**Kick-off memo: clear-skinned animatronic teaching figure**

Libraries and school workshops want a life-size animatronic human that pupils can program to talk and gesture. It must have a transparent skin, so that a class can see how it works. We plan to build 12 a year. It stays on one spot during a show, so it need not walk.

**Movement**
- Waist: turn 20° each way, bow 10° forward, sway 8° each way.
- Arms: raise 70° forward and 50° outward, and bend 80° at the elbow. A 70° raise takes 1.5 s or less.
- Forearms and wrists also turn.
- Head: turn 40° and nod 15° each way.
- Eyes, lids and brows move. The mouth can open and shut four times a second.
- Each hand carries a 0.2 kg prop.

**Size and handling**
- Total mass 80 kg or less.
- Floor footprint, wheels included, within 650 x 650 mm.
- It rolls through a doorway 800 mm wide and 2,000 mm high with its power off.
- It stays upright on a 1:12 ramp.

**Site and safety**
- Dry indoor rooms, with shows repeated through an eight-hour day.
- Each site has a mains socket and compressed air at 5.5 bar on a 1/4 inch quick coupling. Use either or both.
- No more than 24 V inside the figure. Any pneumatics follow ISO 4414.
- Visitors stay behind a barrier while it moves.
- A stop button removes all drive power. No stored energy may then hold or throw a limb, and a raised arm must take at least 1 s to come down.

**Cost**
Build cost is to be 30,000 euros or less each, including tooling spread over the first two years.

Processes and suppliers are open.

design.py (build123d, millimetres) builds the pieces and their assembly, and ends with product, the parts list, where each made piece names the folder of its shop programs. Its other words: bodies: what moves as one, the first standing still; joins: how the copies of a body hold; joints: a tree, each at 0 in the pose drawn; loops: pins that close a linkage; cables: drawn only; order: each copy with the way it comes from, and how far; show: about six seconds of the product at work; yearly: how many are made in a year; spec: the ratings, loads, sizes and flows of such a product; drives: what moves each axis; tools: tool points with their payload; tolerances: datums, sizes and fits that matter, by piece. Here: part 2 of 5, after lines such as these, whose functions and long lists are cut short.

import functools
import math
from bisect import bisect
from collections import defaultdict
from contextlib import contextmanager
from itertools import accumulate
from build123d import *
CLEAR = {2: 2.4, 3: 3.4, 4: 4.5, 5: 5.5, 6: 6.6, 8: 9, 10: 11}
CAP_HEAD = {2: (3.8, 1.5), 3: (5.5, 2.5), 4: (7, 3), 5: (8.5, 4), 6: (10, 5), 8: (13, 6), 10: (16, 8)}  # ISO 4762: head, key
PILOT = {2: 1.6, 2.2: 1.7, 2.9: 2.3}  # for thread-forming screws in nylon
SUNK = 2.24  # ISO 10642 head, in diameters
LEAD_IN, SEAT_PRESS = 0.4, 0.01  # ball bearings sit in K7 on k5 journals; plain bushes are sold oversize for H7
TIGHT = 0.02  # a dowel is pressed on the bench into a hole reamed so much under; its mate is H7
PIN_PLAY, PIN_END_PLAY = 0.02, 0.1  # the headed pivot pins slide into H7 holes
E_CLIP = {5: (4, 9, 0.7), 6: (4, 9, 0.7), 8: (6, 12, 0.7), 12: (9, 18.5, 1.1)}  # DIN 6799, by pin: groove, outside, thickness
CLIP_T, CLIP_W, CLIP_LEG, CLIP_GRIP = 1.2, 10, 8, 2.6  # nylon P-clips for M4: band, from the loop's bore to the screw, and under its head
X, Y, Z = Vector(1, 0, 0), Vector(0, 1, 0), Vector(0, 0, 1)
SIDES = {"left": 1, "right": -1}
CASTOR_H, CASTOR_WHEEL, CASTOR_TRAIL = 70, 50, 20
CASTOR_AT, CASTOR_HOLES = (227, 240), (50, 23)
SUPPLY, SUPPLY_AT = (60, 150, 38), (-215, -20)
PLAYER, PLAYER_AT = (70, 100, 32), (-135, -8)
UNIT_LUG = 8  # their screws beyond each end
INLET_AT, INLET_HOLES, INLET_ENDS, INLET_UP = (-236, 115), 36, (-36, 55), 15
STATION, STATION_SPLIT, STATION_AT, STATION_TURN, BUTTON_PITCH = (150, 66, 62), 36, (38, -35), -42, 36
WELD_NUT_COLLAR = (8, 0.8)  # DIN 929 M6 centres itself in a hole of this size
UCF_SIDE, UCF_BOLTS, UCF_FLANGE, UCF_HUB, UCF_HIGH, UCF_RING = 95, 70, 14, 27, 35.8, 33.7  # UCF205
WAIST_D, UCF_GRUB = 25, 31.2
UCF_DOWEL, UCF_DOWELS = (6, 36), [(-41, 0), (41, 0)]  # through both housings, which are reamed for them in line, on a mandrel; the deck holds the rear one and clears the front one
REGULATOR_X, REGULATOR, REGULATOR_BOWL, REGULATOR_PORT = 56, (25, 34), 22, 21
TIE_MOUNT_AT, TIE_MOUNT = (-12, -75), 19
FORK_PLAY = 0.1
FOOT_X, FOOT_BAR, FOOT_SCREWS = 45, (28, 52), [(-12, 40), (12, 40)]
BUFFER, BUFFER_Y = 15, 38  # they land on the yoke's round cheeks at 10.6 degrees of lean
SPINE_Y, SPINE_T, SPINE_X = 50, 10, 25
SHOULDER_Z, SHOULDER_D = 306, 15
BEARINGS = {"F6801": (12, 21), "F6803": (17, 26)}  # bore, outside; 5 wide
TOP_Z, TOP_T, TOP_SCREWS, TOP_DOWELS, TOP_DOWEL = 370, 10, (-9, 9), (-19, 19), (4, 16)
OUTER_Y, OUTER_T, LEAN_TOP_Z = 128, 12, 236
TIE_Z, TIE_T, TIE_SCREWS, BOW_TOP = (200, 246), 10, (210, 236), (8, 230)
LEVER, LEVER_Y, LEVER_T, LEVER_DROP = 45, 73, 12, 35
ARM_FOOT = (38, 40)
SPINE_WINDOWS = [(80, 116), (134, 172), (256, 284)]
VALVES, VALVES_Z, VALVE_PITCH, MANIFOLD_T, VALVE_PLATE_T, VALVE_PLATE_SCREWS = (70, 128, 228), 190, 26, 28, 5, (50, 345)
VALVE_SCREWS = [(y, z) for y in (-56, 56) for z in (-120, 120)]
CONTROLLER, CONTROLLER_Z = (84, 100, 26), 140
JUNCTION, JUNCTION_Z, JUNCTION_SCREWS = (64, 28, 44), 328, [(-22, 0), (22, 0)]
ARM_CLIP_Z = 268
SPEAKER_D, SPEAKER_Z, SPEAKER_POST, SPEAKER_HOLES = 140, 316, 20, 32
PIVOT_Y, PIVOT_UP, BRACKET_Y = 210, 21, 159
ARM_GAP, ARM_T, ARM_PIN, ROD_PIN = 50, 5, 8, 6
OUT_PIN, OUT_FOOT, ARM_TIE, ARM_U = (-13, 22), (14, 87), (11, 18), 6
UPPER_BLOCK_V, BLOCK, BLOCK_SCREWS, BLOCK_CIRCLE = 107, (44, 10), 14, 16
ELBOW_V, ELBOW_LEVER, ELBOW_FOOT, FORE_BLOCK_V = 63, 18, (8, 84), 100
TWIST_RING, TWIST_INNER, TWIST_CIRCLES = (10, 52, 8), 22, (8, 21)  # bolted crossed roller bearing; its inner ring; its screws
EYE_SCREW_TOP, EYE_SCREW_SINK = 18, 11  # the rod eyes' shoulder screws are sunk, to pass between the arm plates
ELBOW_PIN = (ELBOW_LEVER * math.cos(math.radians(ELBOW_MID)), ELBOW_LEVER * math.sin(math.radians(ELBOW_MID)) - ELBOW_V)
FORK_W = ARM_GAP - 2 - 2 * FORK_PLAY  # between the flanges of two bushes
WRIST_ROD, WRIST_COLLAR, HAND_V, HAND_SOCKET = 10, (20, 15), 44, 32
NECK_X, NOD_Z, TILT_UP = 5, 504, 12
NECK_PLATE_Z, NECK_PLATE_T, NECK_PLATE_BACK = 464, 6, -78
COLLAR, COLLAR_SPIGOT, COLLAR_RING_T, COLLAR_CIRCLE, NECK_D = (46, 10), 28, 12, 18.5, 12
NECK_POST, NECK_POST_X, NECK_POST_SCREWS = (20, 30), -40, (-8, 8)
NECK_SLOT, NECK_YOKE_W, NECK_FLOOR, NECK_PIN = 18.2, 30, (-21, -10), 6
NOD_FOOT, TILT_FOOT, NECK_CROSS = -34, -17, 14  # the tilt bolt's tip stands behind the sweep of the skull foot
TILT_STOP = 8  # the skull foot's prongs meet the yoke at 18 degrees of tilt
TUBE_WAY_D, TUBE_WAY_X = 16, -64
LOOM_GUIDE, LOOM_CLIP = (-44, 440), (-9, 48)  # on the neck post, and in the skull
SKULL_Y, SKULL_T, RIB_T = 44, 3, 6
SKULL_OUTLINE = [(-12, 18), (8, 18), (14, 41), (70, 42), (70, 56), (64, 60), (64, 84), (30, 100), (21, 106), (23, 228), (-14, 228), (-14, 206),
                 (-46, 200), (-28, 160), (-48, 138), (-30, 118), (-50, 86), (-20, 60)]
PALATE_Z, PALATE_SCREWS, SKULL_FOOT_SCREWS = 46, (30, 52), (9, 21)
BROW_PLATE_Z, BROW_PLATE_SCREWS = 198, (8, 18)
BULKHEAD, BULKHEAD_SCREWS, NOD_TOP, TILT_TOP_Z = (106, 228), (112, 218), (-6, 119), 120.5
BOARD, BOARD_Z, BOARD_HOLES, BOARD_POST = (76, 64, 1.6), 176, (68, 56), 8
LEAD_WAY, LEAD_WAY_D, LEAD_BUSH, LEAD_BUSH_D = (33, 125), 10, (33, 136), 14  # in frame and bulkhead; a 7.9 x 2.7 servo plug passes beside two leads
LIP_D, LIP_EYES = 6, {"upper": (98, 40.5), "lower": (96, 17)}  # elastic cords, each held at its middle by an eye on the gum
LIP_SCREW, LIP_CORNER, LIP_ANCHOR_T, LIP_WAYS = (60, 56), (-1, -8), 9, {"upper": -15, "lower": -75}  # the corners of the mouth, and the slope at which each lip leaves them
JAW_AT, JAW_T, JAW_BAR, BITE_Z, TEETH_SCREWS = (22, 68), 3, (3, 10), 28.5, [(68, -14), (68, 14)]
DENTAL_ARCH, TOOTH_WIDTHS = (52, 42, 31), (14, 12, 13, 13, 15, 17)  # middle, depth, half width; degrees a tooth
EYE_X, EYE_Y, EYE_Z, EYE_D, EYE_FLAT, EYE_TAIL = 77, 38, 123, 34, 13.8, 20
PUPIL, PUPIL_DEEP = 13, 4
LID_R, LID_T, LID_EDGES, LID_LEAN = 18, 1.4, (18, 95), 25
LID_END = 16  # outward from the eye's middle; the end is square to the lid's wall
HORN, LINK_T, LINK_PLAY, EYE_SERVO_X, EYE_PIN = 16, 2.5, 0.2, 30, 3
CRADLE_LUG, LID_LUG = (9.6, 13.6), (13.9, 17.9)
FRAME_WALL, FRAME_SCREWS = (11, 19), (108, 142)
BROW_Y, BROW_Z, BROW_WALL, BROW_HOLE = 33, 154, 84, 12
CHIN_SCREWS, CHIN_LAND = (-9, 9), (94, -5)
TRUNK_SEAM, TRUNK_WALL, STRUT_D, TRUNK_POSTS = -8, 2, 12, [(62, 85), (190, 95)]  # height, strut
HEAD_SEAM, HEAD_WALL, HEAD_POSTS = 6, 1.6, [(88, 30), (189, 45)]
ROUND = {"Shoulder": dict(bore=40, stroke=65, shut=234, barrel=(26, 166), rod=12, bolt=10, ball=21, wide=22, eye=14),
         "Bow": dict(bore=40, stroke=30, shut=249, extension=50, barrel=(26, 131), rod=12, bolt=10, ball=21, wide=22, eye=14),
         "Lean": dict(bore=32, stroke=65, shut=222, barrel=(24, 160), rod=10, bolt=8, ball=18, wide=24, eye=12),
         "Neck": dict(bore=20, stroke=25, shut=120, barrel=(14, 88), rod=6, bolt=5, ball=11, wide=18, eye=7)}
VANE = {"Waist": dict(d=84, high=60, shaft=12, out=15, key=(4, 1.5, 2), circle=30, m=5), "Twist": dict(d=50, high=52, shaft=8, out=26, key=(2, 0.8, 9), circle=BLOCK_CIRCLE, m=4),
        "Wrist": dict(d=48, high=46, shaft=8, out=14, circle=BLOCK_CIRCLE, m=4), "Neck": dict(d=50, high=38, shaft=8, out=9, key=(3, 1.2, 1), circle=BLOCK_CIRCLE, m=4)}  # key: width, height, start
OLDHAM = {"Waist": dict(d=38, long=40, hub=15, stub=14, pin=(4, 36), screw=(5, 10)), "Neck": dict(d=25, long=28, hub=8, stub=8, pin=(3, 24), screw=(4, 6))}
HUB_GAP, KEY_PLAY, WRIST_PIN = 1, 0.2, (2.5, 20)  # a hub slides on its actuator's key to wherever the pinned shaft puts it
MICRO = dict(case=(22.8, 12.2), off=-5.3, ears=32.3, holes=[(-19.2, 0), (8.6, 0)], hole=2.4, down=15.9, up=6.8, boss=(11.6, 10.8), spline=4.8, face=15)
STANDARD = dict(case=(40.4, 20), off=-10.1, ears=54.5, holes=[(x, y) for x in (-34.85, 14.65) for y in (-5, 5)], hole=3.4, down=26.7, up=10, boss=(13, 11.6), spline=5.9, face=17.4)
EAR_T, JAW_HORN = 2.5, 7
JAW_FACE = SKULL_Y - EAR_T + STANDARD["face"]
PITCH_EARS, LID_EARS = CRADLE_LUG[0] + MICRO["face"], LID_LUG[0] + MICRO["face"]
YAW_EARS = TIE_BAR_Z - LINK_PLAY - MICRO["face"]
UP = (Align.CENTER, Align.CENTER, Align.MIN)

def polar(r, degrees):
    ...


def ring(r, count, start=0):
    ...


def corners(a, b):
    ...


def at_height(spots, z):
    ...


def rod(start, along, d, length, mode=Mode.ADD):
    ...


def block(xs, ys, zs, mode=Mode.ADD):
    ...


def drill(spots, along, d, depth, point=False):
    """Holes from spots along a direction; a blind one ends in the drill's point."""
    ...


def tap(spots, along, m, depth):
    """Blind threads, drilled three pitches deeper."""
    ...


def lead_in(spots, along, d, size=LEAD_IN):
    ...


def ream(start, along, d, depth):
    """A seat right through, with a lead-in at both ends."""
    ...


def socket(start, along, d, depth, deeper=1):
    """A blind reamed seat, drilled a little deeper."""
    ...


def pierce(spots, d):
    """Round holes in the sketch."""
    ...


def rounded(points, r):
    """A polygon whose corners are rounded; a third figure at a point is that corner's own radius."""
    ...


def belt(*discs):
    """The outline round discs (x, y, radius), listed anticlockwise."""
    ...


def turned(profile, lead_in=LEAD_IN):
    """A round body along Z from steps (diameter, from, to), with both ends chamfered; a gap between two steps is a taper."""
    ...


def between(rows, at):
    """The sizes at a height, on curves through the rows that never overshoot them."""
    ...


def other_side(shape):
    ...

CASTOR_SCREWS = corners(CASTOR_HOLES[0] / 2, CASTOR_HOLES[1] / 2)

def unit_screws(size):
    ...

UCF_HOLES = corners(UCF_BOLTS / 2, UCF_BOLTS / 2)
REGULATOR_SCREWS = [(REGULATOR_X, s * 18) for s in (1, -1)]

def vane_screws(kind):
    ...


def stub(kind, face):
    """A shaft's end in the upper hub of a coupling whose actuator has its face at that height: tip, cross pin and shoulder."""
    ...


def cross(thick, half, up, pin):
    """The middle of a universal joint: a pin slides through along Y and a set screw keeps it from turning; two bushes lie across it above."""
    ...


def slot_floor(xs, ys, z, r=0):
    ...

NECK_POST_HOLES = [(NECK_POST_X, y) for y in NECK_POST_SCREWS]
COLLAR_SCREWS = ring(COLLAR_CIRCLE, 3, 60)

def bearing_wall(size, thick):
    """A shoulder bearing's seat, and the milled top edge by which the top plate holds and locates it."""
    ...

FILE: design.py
def make_spine_plate():
    x, z = ARM_FOOT
    with BuildPart() as plate:
        with BuildSketch():
            add(rounded([(-SPINE_X, FOOT_BAR[0], 4), (x + 13, FOOT_BAR[0] - 1, 12), (x + 13, z + 13, 12), (SPINE_X, z + 30, 20), (SPINE_X, TOP_Z, 0), (-SPINE_X, TOP_Z, 0)], 0))
            for low, high in SPINE_WINDOWS:
                with Locations((0, (low + high) / 2)):
                    RectangleRounded(20, high - low, 6, mode=Mode.SUBTRACT)
            pierce(FOOT_SCREWS, CLEAR[6])
            pierce([(0, z) for z in TIE_SCREWS], CLEAR[5])
            pierce([ARM_FOOT], 10)
            pierce([(TRUNK_SEAM, z) for z, _ in TRUNK_POSTS], CLEAR[6])
        extrude(amount=SPINE_T)
        bearing_wall("F6801", SPINE_T)
        tap([(SPINE_X, SPEAKER_Z + s * SPEAKER_HOLES, SPINE_T / 2) for s in (1, -1)], -X, 4, 9)
        tap([(-SPINE_X, z, SPINE_T / 2) for z in VALVE_PLATE_SCREWS], X, 4, 9)
    return plate.part


def make_tie_plate():
    with BuildPart() as plate:
        with BuildSketch():
            with Locations((0, sum(TIE_Z) / 2)):
                Rectangle(2 * SPINE_Y, TIE_Z[1] - TIE_Z[0])
            pierce([BOW_TOP], 10)
        extrude(amount=TIE_T)
        for s in (1, -1):
            tap([(s * SPINE_Y, z, TIE_T / 2) for z in TIE_SCREWS], X * -s, 5, 12)
    return plate.part


def make_shoulder_plate():
    with BuildPart() as plate:
        with BuildSketch():
            add(rounded([(-SPINE_X, LEAN_TOP_Z - 12, 6), (2, LEAN_TOP_Z - 12, 10), (SPINE_X, SHOULDER_Z - 20, 30), (SPINE_X, TOP_Z, 0), (-SPINE_X, TOP_Z, 0)], 0))
        extrude(amount=OUTER_T)
        bearing_wall("F6803", OUTER_T)
        tap([(-SPINE_X, ARM_CLIP_Z, OUTER_T / 2)], X, 4, 9)
        tap([(-SPINE_X, LEAN_TOP_Z, OUTER_T / 2)], X, 8, 18)
    return plate.part


TOP_HOLES, TOP_PINS = ([(x, s * y) for x in xs for y in (SPINE_Y + SPINE_T / 2, OUTER_Y + OUTER_T / 2) for s in (1, -1)] for xs in (TOP_SCREWS, TOP_DOWELS))


def make_top_plate():
    end, back = OUTER_Y + OUTER_T, NECK_POST_X - NECK_POST[0] / 2 - 2
    with BuildPart() as plate:
        with BuildSketch():
            add(rounded([(SPINE_X, -end, 3), (SPINE_X, -60), (NECK_X + 27, -30), (NECK_X + 27, 30), (SPINE_X, 60), (SPINE_X, end, 3), (-SPINE_X, end, 3), (-SPINE_X, 62), (back, 22), (back, -22),
                         (-SPINE_X, -62), (-SPINE_X, -end, 3)], 12))
            pierce(TOP_HOLES + NECK_POST_HOLES, CLEAR[5])
            pierce([(NECK_X + x, y) for x, y in vane_screws("Neck")], CLEAR[4])
        extrude(amount=TOP_T)
        for spot in at_height(TOP_PINS, 0):
            ream(spot, Z, TOP_DOWEL[0] - TIGHT, TOP_T)
    return plate.part


VALVE_PLATE_HOLES = [(s * (SPINE_Y + SPINE_T / 2), z) for z in VALVE_PLATE_SCREWS for s in (1, -1)]


def make_valve_plate():
    (low, high), half = VALVE_PLATE_SCREWS, VALVES[1] / 2
    side = [(half - 18, low - 8), (half, low - 8), (half, high + 8), (half - 18, high + 8), (half - 24, high - 2)]
    with BuildPart() as plate:
        with BuildSketch():
            add(rounded([(half - 24, low + 16), *side, *((-y, z) for y, z in side[::-1]), (24 - half, low + 16)], 4))
            with Locations((0, CONTROLLER_Z), (0, CONTROLLER_Z + 118)):
                RectangleRounded(76, 92, 10, mode=Mode.SUBTRACT)
            pierce(VALVE_PLATE_HOLES + [(y, JUNCTION_Z + z) for y, z in JUNCTION_SCREWS], CLEAR[4])
            pierce([(y, VALVES_Z + z) for y, z in VALVE_SCREWS] + [(y, CONTROLLER_Z + z) for y, z in unit_screws(CONTROLLER)], 4)
        extrude(amount=VALVE_PLATE_T)
    return plate.part


FLANGE, BEARING_W, FLOAT = 1.1, 5, 0.2  # of the flanged ball bearings; the shoulder's inner one has so much room each way on its journal
SHAFT_IN, SHAFT_OUT = SPINE_Y - FLANGE - FLOAT, OUTER_Y + OUTER_T + FLANGE
BRACKET_PIN, BRACKET_BORE = BRACKET_Y + 10, 20


def make_shoulder_shaft():
    """Only the outer journal is a press fit; the lever stops on a shoulder, and the inner journal slides into its bearing."""
    (small, _), (large, _), inner_end = BEARINGS["F6801"], BEARINGS["F6803"], SHAFT_IN + BEARING_W + 2 * FLOAT
    with BuildPart() as shaft:
        turned([(small - PIN_PLAY, SHAFT_IN, inner_end), (SHOULDER_D - 0.5, inner_end, LEVER_Y - 1), (SHOULDER_D - PIN_PLAY, LEVER_Y, LEVER_Y + LEVER_T),
                (large - 0.2, LEVER_Y + LEVER_T, SHAFT_OUT - BEARING_W - 1), (large, SHAFT_OUT - BEARING_W, SHAFT_OUT), (large + 2.5, SHAFT_OUT, BRACKET_Y),
                (SHOULDER_D - PIN_PLAY, BRACKET_Y, BRACKET_Y + BRACKET_BORE - 1)])
        tap([(0, 0, SHAFT_IN)], Z, 6, 12)
        drill([(0, -SHOULDER_D, LEVER_Y + LEVER_T / 2)], Y, 5, 2 * SHOULDER_D)
        drill([(-SHOULDER_D, 0, BRACKET_PIN)], X, 5, 2 * SHOULDER_D)
    return shaft.part


def make_shoulder_lever():
    with BuildPart() as lever:
        with BuildSketch():
            add(belt((0, 0, 16), (*polar(LEVER, -LEVER_DROP), 11)))
            pierce([polar(LEVER, -LEVER_DROP)], 10)
        extrude(amount=LEVER_T)
        ream((0, 0, 0), Z, SHOULDER_D, LEVER_T)
        drill([(0, 20, LEVER_T / 2)], -Y, 5, 45)
    return lever.part


# ================================================================ arms
BRACKET_EYE = (PIVOT_Y + OUT_PIN[0], PIVOT_UP - OUT_PIN[1])
EYE_POCKET = 14


def eye_pocket():
    y, z = BRACKET_EYE
    return slot_floor((-EYE_POCKET / 2, EYE_POCKET / 2), (y - 9, y + 34), z + 9, 4.5)


def eye_screw_seat(middle, way):
    """Counterbore and reamed hole in one ear, the thread in the other."""
    drill([Vector(middle) + way * (EYE_SCREW_TOP - 0.2)], way, EYE_SCREW_SINK, FORK_W)
    drill([middle], way, ROD_PIN, EYE_SCREW_TOP)
    drill([middle], -way, ROD_PIN - 1, FORK_W)


def make_shoulder_bracket():
    """Y runs outward along the shoulder shaft."""
    y, z = BRACKET_EYE
    with BuildPart() as bracket:
        with BuildSketch(Plane.YZ):
            add(rounded([(BRACKET_Y, -13, 1), (y + 8, -13, 8), (y + 11, PIVOT_UP - 14, 12), *((PIVOT_Y + u, PIVOT_UP + v, 0) for u, v in (polar(10.5, -58), polar(10.5, 143))),
                         (PIVOT_Y - 20, 13, 12), (BRACKET_Y, 13, 1)], 0))
            with Locations((PIVOT_Y, PIVOT_UP)):
                Circle(10.5)
        extrude(amount=FORK_W / 2, both=True)
        for spot, d in (((PIVOT_Y, PIVOT_UP), ARM_PIN + 2), ((BRACKET_PIN, 0), 5)):
            ream((-FORK_W / 2, *spot), X, d, FORK_W)
        extrude(eye_pocket(), amount=-30, mode=Mode.SUBTRACT)
        eye_screw_seat((0, y, z), X)
        socket((0, BRACKET_Y, 0), Y, SHOULDER_D, BRACKET_BORE, deeper=0.05)
    return bracket.part


def block_screws(u, v):
    return [(u + s * BLOCK_SCREWS, -v - BLOCK[1] / 2) for s in (1, -1)]


def make_upper_arm_plate():
    half, end = BLOCK[0] / 2, -UPPER_BLOCK_V - BLOCK[1]
    with BuildPart() as plate:
        with BuildSketch():
            add(rounded([(-10.5, 0, 0), (-13, -30, 40), (-19, -58, 4), (ARM_U - half + 2, -70, 12), (ARM_U - half, end, 2), (ARM_U + half, end, 2), (ARM_U + half - 2, -70, 100),
                         (19, -14, 30), (9, 5.4, 0)], 0))
            Circle(10.5)
            pierce([(4, -54)], 24)
            pierce([*block_screws(ARM_U, UPPER_BLOCK_V), (ARM_TIE[0], -ARM_TIE[1])], CLEAR[4])
        extrude(amount=ARM_T)
        for (u, v), d in (((0, 0), ARM_PIN), (OUT_FOOT, ROD_PIN)):
            ream((u, -v, 0), Z, d, ARM_T)
    return plate.part


def make_arm_block():
    """It ties two arm plates and carries a rotary actuator."""
    with BuildPart() as part:
        with BuildSketch():
            Rectangle(ARM_GAP, BLOCK[0])
            pierce(ring(BLOCK_CIRCLE, 4), CLEAR[4])
        extrude(amount=BLOCK[1])
        for s in (1, -1):
            tap([(s * ARM_GAP / 2, y, BLOCK[1] / 2) for y in (-BLOCK_SCREWS, BLOCK_SCREWS)], X * -s, 4, 9)
    return part.part


ELBOW_SEAT, ELBOW_BOSS, ELBOW_SET, ELBOW_FLOOR, ELBOW_SLOT = -TWIST_RING[2], 1, -18, -28, 24
TWIST_SCREWS = ring(TWIST_CIRCLES[0], 4, 45), ring(TWIST_CIRCLES[1], 6)  # inner and outer ring


def elbow_slot():
    return slot_floor((-44, 48), (-ELBOW_SLOT / 2, ELBOW_SLOT / 2), ELBOW_FLOOR)


def elbow_outline(top):
    x, z = ELBOW_PIN
    side = rounded([(-20, top, 0), (-20, ELBOW_FLOOR, 4), (-11, ELBOW_FLOOR - 14, 14), (-11, -ELBOW_V, 0), (7.8, -ELBOW_V - 7.8, 0), (x + 9, z - 5, 10), (20, top, 0)], 0)
    return (side + Pos(0, -ELBOW_V) * Face(Wire.make_circle(11.1))).faces()[0]


def make_elbow_fork():
    """It hangs on the twist bearing's inner ring by four screws. The actuator's shaft centres it before they are tightened, and drives it by a key."""
    (x, z), top, shaft, (key, high, _) = ELBOW_PIN, ELBOW_SEAT - ELBOW_BOSS, VANE["Twist"]["shaft"], VANE["Twist"]["key"]
    with BuildPart() as fork:
        with BuildSketch(Plane.XZ):
            add(elbow_outline(top))
        extrude(amount=FORK_W / 2, both=True)
        rod((0, 0, top), Z, TWIST_INNER, ELBOW_BOSS)
        ream((0, -FORK_W / 2, -ELBOW_V), Y, ARM_PIN + 2, FORK_W)
        extrude(elbow_slot(), amount=-60, mode=Mode.SUBTRACT)
        eye_screw_seat((x, 0, z), Y)
        drill([(0, 0, ELBOW_SEAT)], -Z, shaft, ELBOW_SEAT - ELBOW_FLOOR)
        lead_in([(0, 0, ELBOW_SEAT)], -Z, shaft)
        drill(at_height(TWIST_SCREWS[0], ELBOW_SEAT), -Z, CLEAR[3], ELBOW_SEAT - ELBOW_FLOOR)
        drill([(0, 0, ELBOW_SET)], -Y, 6, FORK_W)
        block((-key / 2, key / 2), (0, -shaft / 2 - high - KEY_PLAY), (ELBOW_FLOOR, ELBOW_SEAT), Mode.SUBTRACT)
    return fork.part


def make_forearm_plate():
    half, end = BLOCK[0] / 2, -FORE_BLOCK_V - BLOCK[1]
    with BuildPart() as plate:
        with BuildSketch():
            add(rounded([(-11, 0, 0), (-17, -45, 100), (-half, end, 2), (half, end, 2), (18, -45, 100), (11, 0, 0)], 0))
            Circle(11.1)
            pierce([(0, -36), (0, -64)], 20)
            pierce(block_screws(0, FORE_BLOCK_V), CLEAR[4])
        extrude(amount=ARM_T)
        for (u, v), d in (((0, 0), ARM_PIN), (ELBOW_FOOT, ROD_PIN)):
            ream((u, -v, 0), Z, d, ARM_T)
    return plate.part


WRIST_PIN_V = 8


def make_wrist_rod():
    with BuildPart() as part:
        turned([(WRIST_ROD, -HAND_V - HAND_SOCKET, -1 - WRIST_COLLAR[1]), (WRIST_COLLAR[0], -1 - WRIST_COLLAR[1], -1)])
        socket((0, 0, -1), -Z, VANE["Wrist"]["shaft"], VANE["Wrist"]["out"] - 0.5)
        drill([(-WRIST_COLLAR[0], 0, -WRIST_PIN_V)], X, WRIST_PIN[0], 2 * WRIST_COLLAR[0])
        drill([(-WRIST_ROD, 0, -HAND_V - HAND_SOCKET / 2)], X, 3, 2 * WRIST_ROD)
    return part.part


# ================================================================ neck
NECK_DRIVE_TOP = TOP_Z + TOP_T + VANE["Neck"]["high"]
NECK_CROSS_PIN = sum(NECK_FLOOR) / 2
COLLAR_LOW, COLLAR_HIGH = NECK_PLATE_Z - COLLAR_RING_T, NECK_PLATE_Z + NECK_PLATE_T + COLLAR[1]


def make_neck_post():
    high = NECK_PLATE_Z - TOP_Z - TOP_T
    with BuildPart() as post:
        with BuildSketch():
            Rectangle(*NECK_POST)
        extrude(amount=high)
        tap([(0, y, 0) for y in NECK_POST_SCREWS], Z, 5, 12)
        tap([(0, y, high) for y in NECK_POST_SCREWS], -Z, 5, 12)
        tap([(LOOM_GUIDE[0] - NECK_POST_X, -NECK_POST[1] / 2, LOOM_GUIDE[1] - TOP_Z - TOP_T)], Y, 4, 9)
    return post.part


def make_neck_plate():
    with BuildPart() as plate:
        with BuildSketch():
            add(belt((NECK_PLATE_BACK + 14, 0, 14), (NECK_X, 0, COLLAR[0] / 2 + 1)))
            pierce([(NECK_X, 0)], COLLAR_SPIGOT + 0.3)
            pierce([(NECK_X + x, y) for x, y in COLLAR_SCREWS], CLEAR[4])
            pierce(NECK_POST_HOLES, CLEAR[5])
            pierce([(TUBE_WAY_X, 0)], TUBE_WAY_D)
        extrude(amount=NECK_PLATE_T)
    return plate.part


def make_neck_collar():
    """One bore takes both bearings. Its flange, from z = 0, lies on the neck plate, and its spigot passes down through it."""
    long = COLLAR_HIGH - COLLAR_LOW
    with BuildPart() as collar:
        turned([(COLLAR[0], 0, COLLAR[1]), (COLLAR_SPIGOT, COLLAR[1], long)], 1)
        ream((0, 0, 0), Z, BEARINGS["F6801"][1] - SEAT_PRESS, long)
        drill(at_height(COLLAR_SCREWS, 0), Z, 4, COLLAR[1])
    return collar.part


def make_neck_ring():
    """The collar's screws draw it against the neck plate from below."""
    with BuildPart() as part:
        with BuildSketch():
            Circle(COLLAR[0] / 2)
            pierce([(0, 0)], COLLAR_SPIGOT + 0.3)
            pierce(COLLAR_SCREWS, CLEAR[4])
        extrude(amount=COLLAR_RING_T)
    return part.part


def make_neck_shaft():
    size, (tip, pin_z, shoulder), low, high = OLDHAM["Neck"], stub("Neck", NECK_DRIVE_TOP), COLLAR_LOW - FLANGE, COLLAR_HIGH + FLANGE
    with BuildPart() as shaft:
        turned([(size["stub"] - PIN_PLAY, tip, shoulder), (NECK_D + 2.5, shoulder, low), (NECK_D, low, high), (NECK_D - PIN_PLAY, high + 1, NOD_Z + NECK_FLOOR[1] - 0.5)])
        drill([(0, -NECK_D, pin_z)], Y, size["pin"][0], 2 * NECK_D)
        drill([(0, -NECK_D, NOD_Z + NECK_CROSS_PIN)], Y, 3, 2 * NECK_D)
    return shaft.part


def neck_slot():
    return slot_floor((-58, 30), (-NECK_SLOT / 2, NECK_SLOT / 2), NECK_FLOOR[1])


def make_neck_yoke():
    """Its cheeks fall away behind the nod axis, where the tilt cylinder swings over them."""
    low, high = NECK_FLOOR
    with BuildPart() as yoke:
        with BuildSketch(Plane.XZ):
            add(rounded([(14, low, 3), (14, 12, 5), (6, 12, 6), (-2, 8.5, 12), (TILT_FOOT - 5, 6.5, 12), (NOD_FOOT - 7, 6.5, 6), (NOD_FOOT - 7, -7, 6), (-18, low, 6)], 0))
        extrude(amount=NECK_YOKE_W / 2, both=True)
        for x, z, d in ((0, 0, NECK_PIN + 2), (NOD_FOOT, 0, ROUND["Neck"]["bolt"]), (0, NECK_CROSS_PIN, 3)):
            ream((x, -NECK_YOKE_W / 2, z), Y, d, NECK_YOKE_W)
        extrude(neck_slot(), amount=30, mode=Mode.SUBTRACT)
        drill([(0, 0, low)], Z, NECK_D, high - low)
        lead_in([(0, 0, low)], Z, NECK_D)
        drill([(TILT_FOOT, 0, 0)], Y, 5, NECK_YOKE_W)
    return yoke.part


def make_neck_cross():
    return cross(NECK_CROSS, NECK_SLOT / 2 - 1 - FORK_PLAY, TILT_UP, NECK_PIN)


def make_skull_foot():
    slot = NECK_CROSS / 2 + 1 + FORK_PLAY
    with BuildPart() as foot:
        with BuildSketch(Plane.XZ):
            add(rounded([(-13, -TILT_STOP, 0), (-slot, -TILT_STOP, 0), (-slot, 10, 3.2), (slot, 10, 3.2), (slot, -TILT_STOP, 0), (13, -TILT_STOP, 0), (13, 16, 6),
                         (27, 30, 4), (27, PALATE_Z, 0), (3, PALATE_Z, 0), (3, 30, 6), (-13, 17, 4)], 0))
        extrude(amount=7, both=True)
        ream((-13, 0, 0), X, NECK_PIN, 26)
        tap([(x, 0, PALATE_Z) for x in SKULL_FOOT_SCREWS], -Z, 4, 8)
    return foot.part

# ================================================================ skull
def skull_plate(servo):
    with BuildPart() as plate:
        with BuildSketch():
            add(rounded(SKULL_OUTLINE, 5))
            pierce([(-32, 138)], 14)
            pierce([(x, PALATE_Z + RIB_T / 2) for x in PALATE_SCREWS] + [(x, BROW_PLATE_Z + RIB_T / 2) for x in BROW_PLATE_SCREWS], CLEAR[3])
            pierce([(-RIB_T / 2, z) for z in BULKHEAD_SCREWS] + [(sum(FRAME_WALL) / 2, z) for z in FRAME_SCREWS], CLEAR[3])
            pierce([(HEAD_SEAM, z) for z, _ in HEAD_POSTS], 4)
            pierce([LIP_SCREW], 3)
            if servo:
                pierce([LOOM_CLIP], 4)
                with Locations((JAW_AT[0] - STANDARD["off"], JAW_AT[1])):
                    Rectangle(*(v + 0.5 for v in STANDARD["case"]), mode=Mode.SUBTRACT)
                pierce([(JAW_AT[0] - x, JAW_AT[1] + y) for x, y in STANDARD["holes"]], 3)
            else:
                pierce([JAW_AT], 4)
        extrude(amount=SKULL_T)
    return plate.part


def make_right_skull_plate():
    return skull_plate(servo=True)


def make_left_skull_plate():
    return skull_plate(servo=False)


def make_palate():
    with BuildPart() as plate:
        with BuildSketch():
            add(rounded([(3, -16), (22, -SKULL_Y, 0), (68, -SKULL_Y, 0), (88, -16), (88, 16), (68, SKULL_Y, 0), (22, SKULL_Y, 0), (3, 16)], 6))
            pierce([(x, 0) for x in SKULL_FOOT_SCREWS], CLEAR[4])
            pierce(TEETH_SCREWS, CLEAR[3])
        extrude(amount=RIB_T)
        for s in (1, -1):
            tap([(x, s * SKULL_Y, RIB_T / 2) for x in PALATE_SCREWS], Y * -s, 3, 8)
    return plate.part


def make_brow_plate():
    with BuildPart() as plate:
        with BuildSketch():
            add(rounded([(2, -SKULL_Y, 0), (24, -SKULL_Y, 0), (64, -30), (64, 30), (24, SKULL_Y, 0), (2, SKULL_Y, 0)], 5))
            add(rounded([(14, -28), (54, -22), (54, 22), (14, 28)], 5), mode=Mode.SUBTRACT)
        extrude(amount=RIB_T)
        for s in (1, -1):
            tap([(x, s * SKULL_Y, RIB_T / 2) for x in BROW_PLATE_SCREWS], Y * -s, 3, 8)
    return plate.part


BOARD_SCREWS = corners(BOARD_HOLES[0] / 2, BOARD_HOLES[1] / 2)
NECK_TOPS = {"nod": NOD_TOP, "tilt": ((NECK_YOKE_W + ROUND["Neck"]["wide"]) / 2, TILT_TOP_Z)}


def make_skull_bulkhead():
    """It takes both neck cylinders and ends in the arch under the crown."""
    low, high = BULKHEAD
    with BuildPart() as plate:
        with BuildSketch():
            with Locations((0, high - 12)):
                Circle(SKULL_Y - 2)
                Circle(SKULL_Y - 8, mode=Mode.SUBTRACT)
            with Locations((0, (low + high) / 2)):
                Rectangle(2 * SKULL_Y, high - low)
            with Locations((-7, high + 38), (7, high + 38)):
                RectangleRounded(6, 24, 2)
            with Locations((0, BOARD_Z)):
                RectangleRounded(50, 60, 8, mode=Mode.SUBTRACT)
            pierce(NECK_TOPS.values(), 5)
            pierce([(s * LEAD_BUSH[0], LEAD_BUSH[1]) for s in (1, -1)], LEAD_BUSH_D)
            pierce([(y, BOARD_Z + z) for y, z in BOARD_SCREWS], 3)
        extrude(amount=RIB_T)
        for s in (1, -1):
            tap([(s * SKULL_Y, z, RIB_T / 2) for z in BULKHEAD_SCREWS], X * -s, 3, 8)
    return plate.part


def make_servo_board():
    with BuildPart() as board:
        with BuildSketch():
            Rectangle(*BOARD[:2])
            pierce(BOARD_SCREWS, 3.2)
        extrude(amount=BOARD[2])
    return board.part


# ================================================================ face
def seat(origin, x_dir, z_dir):
    return Plane(origin, x_dir, z_dir).location


EYE_SERVOS = {"eyes up": seat((EYE_SERVO_X, -PITCH_EARS, EYE_Z), Z, Y), "eyelids": seat((EYE_SERVO_X, LID_EARS, EYE_Z), Z, -Y)}
BROW_SERVOS = {side: seat((BROW_WALL, s * BROW_Y, BROW_Z), Y * s, X) for side, s in SIDES.items()}
YAW_SERVO = seat((0, 0, YAW_EARS), -Y, Z)


def servo_seat(place, z, open_side=0):
    """A micro servo's window and two pilot holes, in a wall 4 thick from z."""
    long, wide = (v + 0.5 for v in MICRO["case"])
    add(place * Solid.make_box(long, wide + 8 * abs(open_side), 4, Plane((MICRO["off"] - long / 2, -wide / 2 + 8 * min(open_side, 0), z))), mode=Mode.SUBTRACT)
    drill([(place * Pos(x, y, z)).position for x, y in MICRO["holes"]], Plane(place).z_dir, PILOT[2.2], 4)


def make_face_frame():
    (back, front), nose = FRAME_WALL, CRADLE_LUG[0] - 0.3
    with BuildPart() as frame:
        block(FRAME_WALL, (-SKULL_Y, SKULL_Y), (FRAME_SCREWS[0] - 8, FRAME_SCREWS[1] + 8))
        block((front, EYE_X), (-4, 4), (EYE_Z - 3, EYE_Z + 4))
        rod((EYE_X, -nose, EYE_Z), Y, 10, 2 * nose)
        block((back, BROW_WALL - 4), (-4, 4), (BROW_Z - 8, BROW_Z + 6))
        with BuildSketch(Plane.YZ.offset(BROW_WALL - 4)):
            with Locations((0, BROW_Z + 2)):
                RectangleRounded(2 * BROW_Y + 28, 22, 3)
        extrude(amount=4)
        for y, way in ((-PITCH_EARS, 1), (LID_EARS, -1)):
            block((front, EYE_SERVO_X + 6), (y + way * EAR_T, y + way * (EAR_T + 4)), (FRAME_SCREWS[0] - 8, EYE_Z + 11.5))
        servo_seat(EYE_SERVOS["eyes up"], EAR_T, 1)
        servo_seat(EYE_SERVOS["eyelids"], EAR_T, -1)
        for place in BROW_SERVOS.values():
            servo_seat(place, -4)
        for s in (1, -1):
            drill([((back + front) / 2, s * SKULL_Y, z) for z in FRAME_SCREWS], Y * -s, PILOT[2.9], 10)
            drill([(back, s * LEAD_WAY[0], LEAD_WAY[1])], X, LEAD_WAY_D, front - back)
        drill([(EYE_X, -nose, EYE_Z)], Y, EYE_PIN + 0.3, 2 * nose)
    return frame.part


def make_eye_cradle():
    """About the line through both eyes' middles."""
    (near, far), top, shelf = CRADLE_LUG, -EYE_FLAT - LINK_PLAY, YAW_EARS + EAR_T
    with BuildPart() as cradle:
        for s in (1, -1):
            block((-7, 7), (s * near, s * EYE_Y), (top - 4.5, top))
            rod((0, s * EYE_Y, top), -Z, 14, 4.5)
            with BuildSketch(Plane.XZ.offset(-s * near)):
                add(belt((0, 0, 5), (0, top, 4)))
                if s < 0:
                    add(belt((0, 0, 4.5), (0, HORN, 3.5)))
            extrude(amount=-s * (far - near))
        block((-6, 11), (-far, 25), (shelf, shelf + 4))
        block((-6, 7), (-far, -near), (shelf, top - 4))
        block((-6, 7), (21, 25), (shelf, top - 4))
        servo_seat(YAW_SERVO, EAR_T, -1)
        drill([(0, -far, 0)], Y, EYE_PIN + 0.3, 2 * far)
        drill([(0, -near, HORN)], -Y, PILOT[2], far - near)
        drill([(0, s * EYE_Y, top) for s in (1, -1)], -Z, 3.3, LINK_T)
        drill([(0, s * EYE_Y, top - LINK_T) for s in (1, -1)], -Z, 6.5, 3)
    return cradle.part


def make_eyelids():
    (near, far), lever, bar = LID_LUG, polar(HORN, 90 + LID_LEAN), polar(12, 40)
    with BuildPart() as lids:
        for s in (1, -1):
            end = Solid.make_cone(0, math.sqrt((LID_R + LID_T) ** 2 - LID_END ** 2), LID_END, Plane((0, 0, 0), x_dir=-X, z_dir=Y * s))
            lid = Solid.make_sphere(LID_R + LID_T) - Solid.make_sphere(LID_R) - end
            wedge = Solid.extrude(Plane.XZ.offset(-LID_END * s) * Face(Wire.make_polygon([(0, 0), polar(60, LID_EDGES[0]), polar(60, LID_EDGES[1])])), Y * (-40 * s))
            add(Pos(0, s * EYE_Y) * (lid & wedge))
            rod((0, s * near, 0), Y * s, 9, EYE_Y - LID_R - near - 0.2)
            with BuildSketch(Plane.XZ.offset(-s * near)):
                add(belt((0, 0, 4.5), (*bar, 2.5)))
                if s > 0:
                    add(belt((0, 0, 4.5), (*lever, 3.5)))
            extrude(amount=-s * (far - near))
        rod((bar[0], -EYE_Y + 14.5, bar[1]), Y, 4, 2 * (EYE_Y - 14.5))
        add([Pos(0, s * EYE_Y) * Solid.make_sphere(LID_R - 0.2) for s in (1, -1)], mode=Mode.SUBTRACT)
        drill([(0, -EYE_Y, 0)], Y, EYE_PIN + 0.3, 2 * EYE_Y)
        drill([(lever[0], near, lever[1])], Y, PILOT[2], far - near)
    return lids.part


def make_eyeball():
    with BuildPart() as eye:
        Sphere(EYE_D / 2)
        block((-20, 20), (-20, 20), (-20, -EYE_FLAT), Mode.SUBTRACT)
        with BuildSketch(Plane.XY.offset(-EYE_FLAT)):
            add(belt((0, 0, 5), (-EYE_TAIL, 0, 3.5)))
        extrude(amount=4)
        drill([(EYE_D / 2, 0, 0)], -X, PUPIL + 0.3, PUPIL_DEEP)
        drill([(0, 0, -EYE_FLAT), (-EYE_TAIL, 0, -EYE_FLAT)], Z, PILOT[2], 6)
    return eye.part


def link(holes):
    with BuildPart() as part:
        with BuildSketch():
            add(belt((holes[0], 0, 3), (holes[-1], 0, 3)))
            pierce([(x, 0) for x in holes], 3.3)
        extrude(amount=LINK_T)
    return part.part


def make_eye_link():
    return link((0, EYE_X - EYE_SERVO_X))


def make_eye_tie_bar():
    return link((-EYE_Y, 0, EYE_Y))


BROW_SCREW, BROW_SEAT = MICRO["boss"][1] + 5.5, (MICRO["boss"][1] + 0.5, 4.7, 2.5)  # the seat: start, drilled size, depth; the spline bites into it
BROW_CURVE = [(9, 121, -3, 3.5), (13, 121, -2, 5.5), (24, 120, -1, 6.2), (38, 118, -1, 6.2), (52, 114, -3, 5.7), (63, 109, -6, 4.7), (68, 105, -8, 2.8)]  # y, x, rise, half height


@functools.cache
def make_left_brow():
    """About its stem, which sits on a servo's spline."""
    start, bore, deep = BROW_SEAT
    with BuildPart() as brow:
        add(Solid.make_loft([Wire.make_ellipse(h, 2.4, Plane((x - BROW_WALL, y - BROW_Y, z), x_dir=Z, z_dir=Y)) for y, x, z, h in BROW_CURVE]))
        rod((start, 0, 0), X, 8, between(BROW_CURVE, BROW_Y)[0] - BROW_WALL - start)
        drill([(start, 0, 0)], X, bore, deep, point=True)
        drill([(start, 0, 0)], X, CLEAR[2], 6)
        drill([(BROW_SCREW, 0, 0)], X, 4.2, 30)  # for the servo's own screw
    return brow.part


def make_right_brow():
    return other_side(make_left_brow())


def teeth(root, way, shrink, lip):
    """A row of teeth on its gum, with the eye for its lip before it; root is its screwed face."""
    middle, deep, wide = DENTAL_ARCH
    deep, wide, gum = deep - shrink, wide - shrink, root + way * 9
    with BuildPart() as row:
        with BuildSketch(Plane.XY.offset(root)):
            with Locations((middle, 0)):
                Ellipse(deep + 1, wide + 1)
            with Locations((middle - 30, 0)):
                Rectangle(60, 100, mode=Mode.SUBTRACT)
        extrude(amount=gum - root)
        eye, stem = Vector(lip[0], 0, lip[1]), Vector(middle + deep - 3, 0, root + way * 5)
        rod(stem, eye - stem, 3, (eye - stem).length)
        rod(eye - Y * 2, Y, LIP_D + 3, 4)
        drill([eye - Y * 2], Y, LIP_D + 0.2, 4)
        for end, width in zip(accumulate(TOOTH_WIDTHS), TOOTH_WIDTHS):
            c, s = polar(1, end - width / 2)
            for side in (1, -1):
                with BuildSketch(Plane(seat((middle + (deep - 3) * c, side * (wide - 3) * s, gum - way), (wide * c, side * deep * s, 0), Z))) as tooth:
                    RectangleRounded(4 + end / 30, math.radians(width) * math.hypot((deep - 6) * s, (wide - 6) * c) - 0.2, 1.5)
                extrude(tooth.sketch, amount=BITE_Z - gum + way * 0.5)
        drill(at_height(TEETH_SCREWS, root), Z * way, PILOT[2.9], 8)
    return row.part


def make_upper_teeth():
    return teeth(PALATE_Z, -1, 0, LIP_EYES["upper"])


def make_lower_teeth():
    return teeth(JAW_BAR[1], 1, 3, LIP_EYES["lower"])


LIP_MOUTH = 11  # from the corner to where a lip leaves its socket


def make_lip_anchor():
    """A corner of the mouth, about its screw: the ends of both lips are glued into its sockets."""
    corner = Vector(LIP_CORNER[0], 0, LIP_CORNER[1])
    ways = [X.rotate(Axis.Y, -slope) for slope in LIP_WAYS.values()]
    with BuildPart() as anchor:
        with BuildSketch(Plane.XZ):
            add(belt((0, 0, 3.6), (*LIP_CORNER, 3.4)))
        extrude(amount=LIP_ANCHOR_T / 2, both=True)
        for way in ways:
            rod(corner, way, LIP_ANCHOR_T - 0.4, LIP_MOUTH)
        for way in ways:
            drill([corner + way * LIP_MOUTH], -way, LIP_D + 0.2, 4)
        drill([(0, -LIP_ANCHOR_T, 0)], Y, CLEAR[3], 2 * LIP_ANCHOR_T)
    return anchor.part


def make_jaw():
    (x, z), (low, high), thick = JAW_AT, JAW_BAR, JAW_T
    strut = [(z, x, JAW_FACE, 9), (42, 31, JAW_FACE - 6, 6), (22, 41, 46, 6), (high - 2, 50, 37, 6)]  # height, x, inner face, half width
    with BuildPart() as jaw:
        with BuildSketch(Plane.XY.offset(low)):
            add(rounded([(42, -43), (62, -41), (84, -18), (84, 18), (62, 41), (42, 43), (42, 31), (60, 20), (60, -20), (42, -31)], 8))
        extrude(amount=high - low)
        block((76, CHIN_LAND[0] - HEAD_WALL), (-13, 13), (CHIN_LAND[1] - 4, CHIN_LAND[1] + 6))
        block((76, 84), (-13, 13), (CHIN_LAND[1], low + 1))
        for s in (1, -1):
            rod((x, s * JAW_FACE, z), Y * s, 24, thick)
            add(Solid.make_loft([Wire.make_polygon([(u + a * w, s * (y + b * thick), h) for a, b in ((-1, 0), (1, 0), (1, 1), (-1, 1))]) for h, u, y, w in [strut[0], (z - 12, x + 4, JAW_FACE, 7), *strut[1:]]], ruled=True))
        rod((x, JAW_FACE, z), -Y, 12, JAW_FACE - SKULL_Y - SKULL_T - 0.3)
        drill([(x, 0, z)], Y, 5.3, 70)
        drill([(x, 0, z + s * JAW_HORN) for s in (1, -1)], -Y, CLEAR[3], 70)
        drill(at_height(TEETH_SCREWS, low), Z, CLEAR[3], high - low)
        drill([(CHIN_LAND[0], y, CHIN_LAND[1]) for y in CHIN_SCREWS], -X, PILOT[2.9], 12)
    return jaw.part


# ================================================================ bought parts
def key_socket(z, af, depth):
    add(Solid.extrude(Face(Wire.make_polygon(at_height(ring(af / math.sqrt(3), 6), z))), Z * -depth), mode=Mode.SUBTRACT)


def hexagon(af, low, high):
    add(Solid.extrude(Face(Wire.make_polygon(at_height(ring(af / math.sqrt(3), 6), low))), Z * (high - low)))


def make_cap_screw(m, length):
    with BuildPart() as screw:
        turned([(m, -length, 0), (CAP_HEAD[m][0], 0, m)], 0.1 * m)
        key_socket(m, CAP_HEAD[m][1], 0.55 * m)
    return screw.part


def make_button_screw(m, length):
    head, high = 1.9 * m if m < 6 else 1.75 * m, 0.55 * m
    with BuildPart() as screw:
        with BuildSketch(Plane.XZ):
            with BuildLine():
                Polyline((0.4 * m, high), (0, high), (0, -length), (0.4 * m, -length), (m / 2, 0.1 * m - length), (m / 2, 0), (head / 2, 0), (head / 2, 0.08 * m))
                RadiusArc((0.4 * m, high), (head / 2, 0.08 * m), head / 2)
            make_face()
        revolve(axis=Axis.Z)
        key_socket(high, 0.62 * m, 0.33 * m)
    return screw.part


def make_countersunk_screw(m, length):
    with BuildPart() as screw:
        rod((0, 0, 0), -Z, m, length)
        add(Solid.make_cone(SUNK * m / 2, m / 2, (SUNK - 1) * m / 2, Plane((0, 0, 0), z_dir=-Z)))
        key_socket(0, 0.62 * m, 0.4 * m)
    return screw.part


def make_set_screw(m, length):
    with BuildPart() as screw:
        turned([(m, -length, 0)], 0.11 * m)
        key_socket(0, m / 2, 0.45 * m)
    return screw.part


def make_tapping_screw(d, length):
    with BuildPart() as screw:
        turned([(d, -length, 0), (1.9 * d, 0, 0.83 * d)], 0.3 * d)
        for a, b in ((0.1, 0.45), (0.45, 0.1)):
            block((-a * d, a * d), (-b * d, b * d), (0.4 * d, d), Mode.SUBTRACT)
    return screw.part


def make_dowel_pin(d, length):
    with BuildPart() as pin:
        turned([(d, 0, length)], 0.1 * d)
    return pin.part


def make_pivot_pin(d, grip):
    """Its head bears on z = 0; an E-clip's groove lies just beyond the grip."""
    (groove, _, thick), near, end = E_CLIP[d], -grip - PIN_END_PLAY, 0.5 + d / 5
    far = near - thick - 0.05
    with BuildPart() as pin:
        turned([(d - PIN_PLAY, far - end, far), (groove, far, near), (d - PIN_PLAY, near, 0), (1.5 * d, 0, end)])
    return pin.part


def make_e_clip(d):
    groove, outside, thick = E_CLIP[d]
    with BuildPart() as clip:
        with BuildSketch():
            Circle(outside / 2)
            pierce([(0, 0)], groove)
            Polygon((0, -0.42 * groove), (0.35 * groove, -0.42 * groove), (outside / 2, -0.55 * groove), (outside / 2, 0.55 * groove), (0.35 * groove, 0.42 * groove), (0, 0.42 * groove),
                    align=None, mode=Mode.SUBTRACT)
        extrude(amount=thick)
    return clip.part


def make_p_clip(d):
    """Its screw hole is at the origin; what it holds runs along Y."""
    reach, up = d / 2 + CLIP_LEG, d / 2 + CLIP_T
    with BuildPart() as clip:
        with BuildSketch(Plane.XZ):
            with Locations((-reach, up)):
                Circle(up)
            Polygon((-reach, 0), (CLIP_W / 2, 0), (CLIP_W / 2, CLIP_GRIP), (-reach, CLIP_GRIP), align=None)
            pierce([(-reach, up)], d)
            Polygon((-reach, CLIP_T + 0.05), (CLIP_W, CLIP_T + 0.05), (CLIP_W, CLIP_GRIP - CLIP_T), (-reach, CLIP_GRIP - CLIP_T), align=None, mode=Mode.SUBTRACT)
        extrude(amount=CLIP_W / 2, both=True)
        fillet(clip.edges().filter_by(Axis.Z).group_by(Axis.X)[-1], 0.4 * CLIP_W)
        drill([(0, 0, 0)], Z, 4.4, CLIP_GRIP)
    return clip.part


def make_tie_mount():
    with BuildPart() as mount:
        with BuildSketch():
            RectangleRounded(TIE_MOUNT, TIE_MOUNT, 2)
        extrude(amount=2)
        block((-4, 4), (-4, 4), (2, 5))
        block((-4, 4), (-2, 2), (2, 3.5), Mode.SUBTRACT)
        rod((0, 0, 5), Z, 3.6, 12)  # the tie's tail
    return mount.part


def make_arm_tie():
    with BuildPart() as tie:
        turned([(8, 0, ARM_GAP)])
        drill([(0, 0, 0), (0, 0, ARM_GAP - 12)], Z, 4, 12)
    return tie.part


def make_spring_pin(d, length):  # drawn as fitted, squeezed to its hole and with the slit shut
    with BuildPart() as pin:
        turned([(d, 0, length)], 0.08 * d)
        drill([(0, 0, 0)], Z, 0.6 * d, length)
    return pin.part


def make_hex_post(m, length):
    """A stud below and a tapped hole above."""
    with BuildPart() as post:
        hexagon({3: 5.5, 4: 7, 6: 10}[m], 0, length)
        rod((0, 0, 0), -Z, m, 1.5 * m)
        drill([(0, 0, length)], -Z, m, min(2.5 * m, length - 2))
    return post.part


def make_nut(m, af, high):
    with BuildPart() as nut:
        hexagon(af, 0, high)
        drill([(0, 0, 0)], Z, m, high)
    return nut.part


def make_weld_nut():
    with BuildPart() as nut:
        hexagon(11, 0, 5)
        rod((0, 0, 0), -Z, WELD_NUT_COLLAR[0] - 0.1, WELD_NUT_COLLAR[1])
        drill([(0, 0, 5)], -Z, 6, 6)
    return nut.part


def make_buffer():
    with BuildPart() as buffer:
        Cylinder(BUFFER / 2, BUFFER, align=UP)
        rod((0, 0, 0), -Z, 4, 8)
    return buffer.part


def make_ring(bore, outside, length):
    with BuildPart() as part:
        rod((0, 0, 0), Z, outside, length)
        drill([(0, 0, 0)], Z, bore, length)
    return part.part


def make_flanged_bush(bore, length, flange):
    with BuildPart() as bush:
        turned([(bore + 2, 1 - length, 0), (flange, 0, 1)], 0.3)
        drill([(0, 0, 1)], -Z, bore + 0.06, length)
    return bush.part


def make_bearing_outer(bore, outside):
    with BuildPart() as part:
        turned([(outside, FLANGE - 5, 0), (outside + 2, 0, FLANGE)], 0.3)
        drill([(0, 0, FLANGE)], -Z, bore + 3.1, 5)
        drill([(0, 0, FLANGE)], -Z, outside - 2.5, 0.3)
    return part.part


def make_bearing_inner(bore):
    with BuildPart() as part:
        rod((0, 0, FLANGE), -Z, bore + 3, 5)
        drill([(0, 0, FLANGE)], -Z, bore, 5)
    return part.part


def make_twist_bearing_outer():
    """It hangs from z = 0."""
    _, outside, high = TWIST_RING
    with BuildPart() as part:
        turned([(outside, -high, 0)])
        drill([(0, 0, 0)], -Z, TWIST_INNER + 0.1, high)
        drill([(0, 0, -high)], Z, TWIST_INNER + 6, 0.5)
        drill(at_height(TWIST_SCREWS[1], 0), -Z, CLEAR[3], high)
        drill(at_height(TWIST_SCREWS[1], -high), Z, 6.5, 3.3)
    return part.part


def make_twist_bearing_inner():
    bore, _, high = TWIST_RING
    with BuildPart() as part:
        rod((0, 0, 0), -Z, TWIST_INNER, high)
        drill([(0, 0, 0)], -Z, bore, high)
        drill(at_height(TWIST_SCREWS[0], 0), -Z, 3, high)
    return part.part


def make_coupling(kind):
    """From z = 0: the keyed hub, the sliding disc and the pinned hub, drawn as one"""
    size, shaft, (key, high, _) = OLDHAM[kind], VANE[kind]["shaft"], VANE[kind]["key"]
    d, long, hub = size["d"], size["long"], size["hub"]
    with BuildPart() as part:
        turned([(d, 0, hub), (d - 1, hub, long - hub), (d, long - hub, long)])
        for start, way, bore in ((0, Z, shaft), (long, -Z, size["stub"])):
            drill([(0, 0, start)], way, bore, hub + 1)
            lead_in([(0, 0, start)], way, bore)
        block((0, shaft / 2 + high + KEY_PLAY), (-key / 2, key / 2), (0, hub + 1), Mode.SUBTRACT)
        drill([(0, 0, hub / 2)], X, size["screw"][0], d)
        drill([(0, -d, long - hub / 2)], Y, size["pin"][0], 2 * d)
    return part.part


def make_lock_nut():
    with BuildPart() as nut:
        hexagon(16, 0, 8.4)
        rod((0, 0, 8.4), Z, 15, 3)
        drill([(0, 0, 0)], Z, 10, 11.4)
    return nut.part


def make_bearing_unit_housing():
    with BuildPart() as housing:
        with BuildSketch():
            RectangleRounded(UCF_SIDE, UCF_SIDE, (UCF_SIDE - UCF_BOLTS) / 2)
            pierce(UCF_HOLES, 12)
            pierce(UCF_DOWELS, UCF_DOWEL[0])
        extrude(amount=UCF_FLANGE)
        fillet(housing.faces().sort_by(Axis.Z)[-1].outer_wire().edges(), 2)
        add(Solid.make_cone(33.5, 31, UCF_HUB - UCF_FLANGE, Plane.XY.offset(UCF_FLANGE)))
        drill([(0, 0, 0)], Z, UCF_RING + 0.1, UCF_HUB)
        drill([(0, 0, 0)], Z, 70, 7)
        drill([(0, 0, UCF_HUB)], -Z, 50, 3)
    return housing.part


def make_bearing_unit_ring():  # one of its two grub screws is drawn
    with BuildPart() as part:
        turned([(UCF_RING, 1.7, UCF_HIGH)])
        drill([(0, 0, 0)], Z, WAIST_D, UCF_HIGH)
        drill([(0, 0, UCF_GRUB)], X, 6, UCF_RING)
    return part.part


def make_castor_plate():
    with BuildPart() as plate:
        with BuildSketch():
            RectangleRounded(CASTOR_HOLES[0] + 14, CASTOR_HOLES[1] + 17, 5)
            pierce(CASTOR_SCREWS, CLEAR[5])
        extrude(amount=-2)
        rod((0, 0, -2), -Z, 32, 4)
        rod((0, 0, -6), -Z, 8, 6.4)  # king pin
        rod((0, 0, -12.4), -Z, 13, 2)
    return plate.part


CASTOR_AXLE = Vector(-CASTOR_TRAIL, 0, CASTOR_WHEEL / 2 - CASTOR_H)


def make_castor_fork():
    with BuildPart() as fork:
        rod((0, 0, -6.1), -Z, 34, 6.2)
        for y in (-11, 13):
            with BuildSketch(Plane.XZ.offset(-y)):
                add(rounded([(11, -10, 0), (-11, -10, 0), (-CASTOR_TRAIL - 9, CASTOR_AXLE.Z - 8), (-CASTOR_TRAIL + 7, CASTOR_AXLE.Z - 8)], 7))
            extrude(amount=2)
        rod(CASTOR_AXLE - Y * 16, Y, 6, 34)
        x, _, z = CASTOR_AXLE  # the side brake's rocker is drawn as part of the fork, and off
        block((x - 22, x + 22), (13, 15), (z - 5, z + 6))
        for s in (1, -1):
            block((x + s * 11, x + s * 22), (13, 25), (z + 4, z + 6))
        drill([(0, 0, 0)], -Z, 8.2, 13)
    return fork.part


def make_castor_wheel():
    with BuildPart() as wheel:
        rod(CASTOR_AXLE - Y * 9, Y, CASTOR_WHEEL, 18)
        fillet(wheel.edges().filter_by(GeomType.CIRCLE), 3)
        rod(CASTOR_AXLE - Y * 10.8, Y, 15, 21.6)
        drill([CASTOR_AXLE - Y * 11], Y, 6.2, 22)
    return wheel.part


def boxed_unit(size):
    """A closed unit with a screw lug and two sockets at each end."""
    x, y, z = size
    with BuildPart() as unit:
        with BuildSketch():
            RectangleRounded(x, y, 5)
        extrude(amount=z)
        fillet(unit.edges().group_by(Axis.Z)[-1], 3)
        with BuildSketch():
            RectangleRounded(20, y + 4 * UNIT_LUG, 4)
            pierce(unit_screws(size), CLEAR[4])
        extrude(amount=3)
        for s in (1, -1):
            for k in (-1, 1):
                rod((k * 20, s * y / 2, z / 2), Y * s, 12, 8)
    return unit.part


def make_power_supply():
    return boxed_unit(SUPPLY)


def make_show_player():
    return boxed_unit(PLAYER)


def make_axis_controller():
    return boxed_unit(CONTROLLER)


JUNCTION_GLANDS = {"body cable": (Vector(0, -JUNCTION[1] / 2, MANIFOLD_T + 6), -Y, 15), "loom": (Vector(JUNCTION[0] / 2, 0, 26), X, 19),
                   "controller": (Vector(12, JUNCTION[1] / 2, 16), Y, 11), "speaker": (Vector(-18, JUNCTION[1] / 2, 16), Y, 11)}
GLAND = 7


def make_junction_box():
    with BuildPart() as box:
        with BuildSketch():
            RectangleRounded(*JUNCTION[:2], 3)
        extrude(amount=JUNCTION[2])
        fillet(box.edges().group_by(Axis.Z)[-1], 2)
        for at, way, d in JUNCTION_GLANDS.values():
            rod(at, way, d, GLAND)
        drill(at_height(JUNCTION_SCREWS, 0), Z, 4, 9)
    return box.part


INLET_PLUG = Vector(30, -22, 44)


def make_air_inlet():
    """Along X: quick coupling, hand valve with its knob, and the dump valve with coil, plug and silencer."""
    (start, end), (x, y, z) = INLET_ENDS, INLET_PLUG
    with BuildPart() as inlet:
        with BuildSketch():
            RectangleRounded(22, INLET_HOLES + 12, 3)
            pierce([(0, s * INLET_HOLES / 2) for s in (1, -1)], CLEAR[4])
        extrude(amount=3)
        block((-12, 12), (-12, 12), (0, 2 * INLET_UP))
        rod((0, 0, 2 * INLET_UP), Z, 20, 6)
        block((-10, 10), (-3, 3), (2 * INLET_UP + 6, 2 * INLET_UP + 16))
        block((12, end - 8), (-15, 15), (0, 2 * INLET_UP + 2))
        block((x - 11, x + 11), (-11, 11), (2 * INLET_UP + 2, z + 12))
        rod((x, -11, z), -Y, 12, -11 - y)
        rod((x, 15, INLET_UP), Y, 14, 26)
        rod((start, 0, INLET_UP), X, 16, end - start)
        drill([(start, 0, INLET_UP)], X, 7, end - start)
    return inlet.part


REGULATOR_PORTS = {"in": (Vector(-REGULATOR[0] / 2, 0, REGULATOR_PORT), -X, Y), "out": (Vector(REGULATOR[0] / 2, 0, REGULATOR_PORT), X, -Z)}


def make_regulator():
    """Its foot stands on z = 0, with the knob above, the filter bowl and its drain below, and the gauge to the right."""
    side, high = REGULATOR
    with BuildPart() as unit:
        block((-side / 2, side / 2), (-side / 2, side / 2), (0, high))
        block((-9, 9), (-24, 24), (0, 7))
        turned([(8, -52, -44), (REGULATOR_BOWL, -44, 0), (side - 7, 0, high + 6), (side - 3, high + 6, high + 24)], 1)
        rod((0, -side / 2, REGULATOR_PORT + 2), -Y, 10, 5)
        rod((0, -side / 2 - 5, REGULATOR_PORT + 2), -Y, 27, 11)
        drill([(0, -side / 2 - 16, REGULATOR_PORT + 2)], Y, 24, 1)
        for at, out, way in REGULATOR_PORTS.values():  # push-in elbows
            rod(at, out, 12, 12)
            rod(at + out * 6, way, 11, 10)
        drill([(0, y, 0) for _, y in REGULATOR_SCREWS], Z, 4, 7)
    return unit.part


BUTTONS = [(k * BUTTON_PITCH - 6, 6) for k in (-1, 0, 1)]


def make_station_base():
    with BuildPart() as box:
        with BuildSketch():
            RectangleRounded(*STATION[:2], 5)
        extrude(amount=STATION_SPLIT)
        block((3 - STATION[0] / 2, STATION[0] / 2 - 3), (3 - STATION[1] / 2, STATION[1] / 2 - 3), (3, STATION_SPLIT), Mode.SUBTRACT)
        rod((-STATION[0] / 2, 0, STATION_SPLIT / 2), -X, 18, 16)  # cable gland
    return box.part


def make_station_lid():
    x, y, z = STATION
    with BuildPart() as lid:
        with BuildSketch(Plane.XY.offset(STATION_SPLIT)):
            RectangleRounded(x, y, 5)
        extrude(amount=z - STATION_SPLIT)
        fillet(lid.edges().group_by(Axis.Z)[-1], 2)
        block((3 - x / 2, x / 2 - 3), (3 - y / 2, y / 2 - 3), (STATION_SPLIT, z - 3), Mode.SUBTRACT)
        drill(at_height(BUTTONS, z), -Z, 22, 3)
        for a, b in corners(x / 2 - 8, y / 2 - 8):  # the lid's own screws
            drill([(a, b, z)], -Z, 8, 2.5)
            rod((a, b, z - 2.5), Z, 6.5, 2)
            block((a - 3.5, a + 3.5), (b - 0.5, b + 0.5), (z - 1.5, z), Mode.SUBTRACT)
        for a, _ in BUTTONS:  # legend plates
            block((a - 14, a + 14), (-28, -12), (z, z + 1))
    return lid.part


def make_button_bezel():
    with BuildPart() as bezel:
        turned([(22, -30, 0), (29, 0, 11)], 1)
        drill([(0, 0, 11)], -Z, 23, 8)
    return bezel.part


def make_button_cap():
    with BuildPart() as cap:
        turned([(22.8, 3, 11.5)], 1)
    return cap.part


VALVE_STATIONS = [(k - 3.5) * VALVE_PITCH for k in range(8)]
VALVE_PORTS = [(-5, 7), (5, 14), (-5, 21)]  # along the bank and from the back: a station's push-in fitting, sensor socket and push-in fitting
VALVE_ENDS = {"air": (32, -1, 16, 8), "silencer": (0, -1, 18, 28), "multipin": (-42, 1, 16, 8)}  # on the end plates: across, which end, diameter, length


def make_valve_terminal():
    """Its manifold lies on z = 0 and carries two banks of eight valves along Y, with a cable channel between them."""
    deep, wide, long = VALVES
    with BuildPart() as unit:
        block((-wide / 2, wide / 2), (-long / 2, long / 2), (0, MANIFOLD_T))
        for x, y in VALVE_SCREWS:
            block((x - 8, x + 8), (0, y + math.copysign(6, y)), (0, 4))
        drill(at_height(VALVE_SCREWS, 0), Z, CLEAR[4], 4)
        for s in (1, -1):
            for y in VALVE_STATIONS:
                block((s * 8, s * (wide / 2 - 2)), (y - VALVE_PITCH / 2 + 0.5, y + VALVE_PITCH / 2 - 0.5), (MANIFOLD_T, deep))
            add([Solid.make_cylinder(4, GLAND, Plane((s * wide / 2, y + along, up), z_dir=X * s)) for y in VALVE_STATIONS for along, up in VALVE_PORTS])
        for x, end, d, length in VALVE_ENDS.values():
            rod((x, end * long / 2, MANIFOLD_T / 2), Y * end, d, length)
    return unit.part


SPEAKER_SCREWS = corners(SPINE_Y + SPINE_T / 2, SPEAKER_HOLES)


def make_speaker():
    r = SPEAKER_D / 2
    with BuildPart() as speaker:
        with BuildSketch(Plane.XZ):
            Polygon((0, -46), (34, -46), (34, -26), (40, -24), (r - 13, 0), (r, 0), (r, 3), (r - 12, 3), (r - 14, 6), (r - 18, 2), (16, -18), (10, -13), (0, -11), align=None)
        revolve(axis=Axis.Z)
        drill(at_height(SPEAKER_SCREWS, 0), Z, CLEAR[4], 3)
    return speaker.part
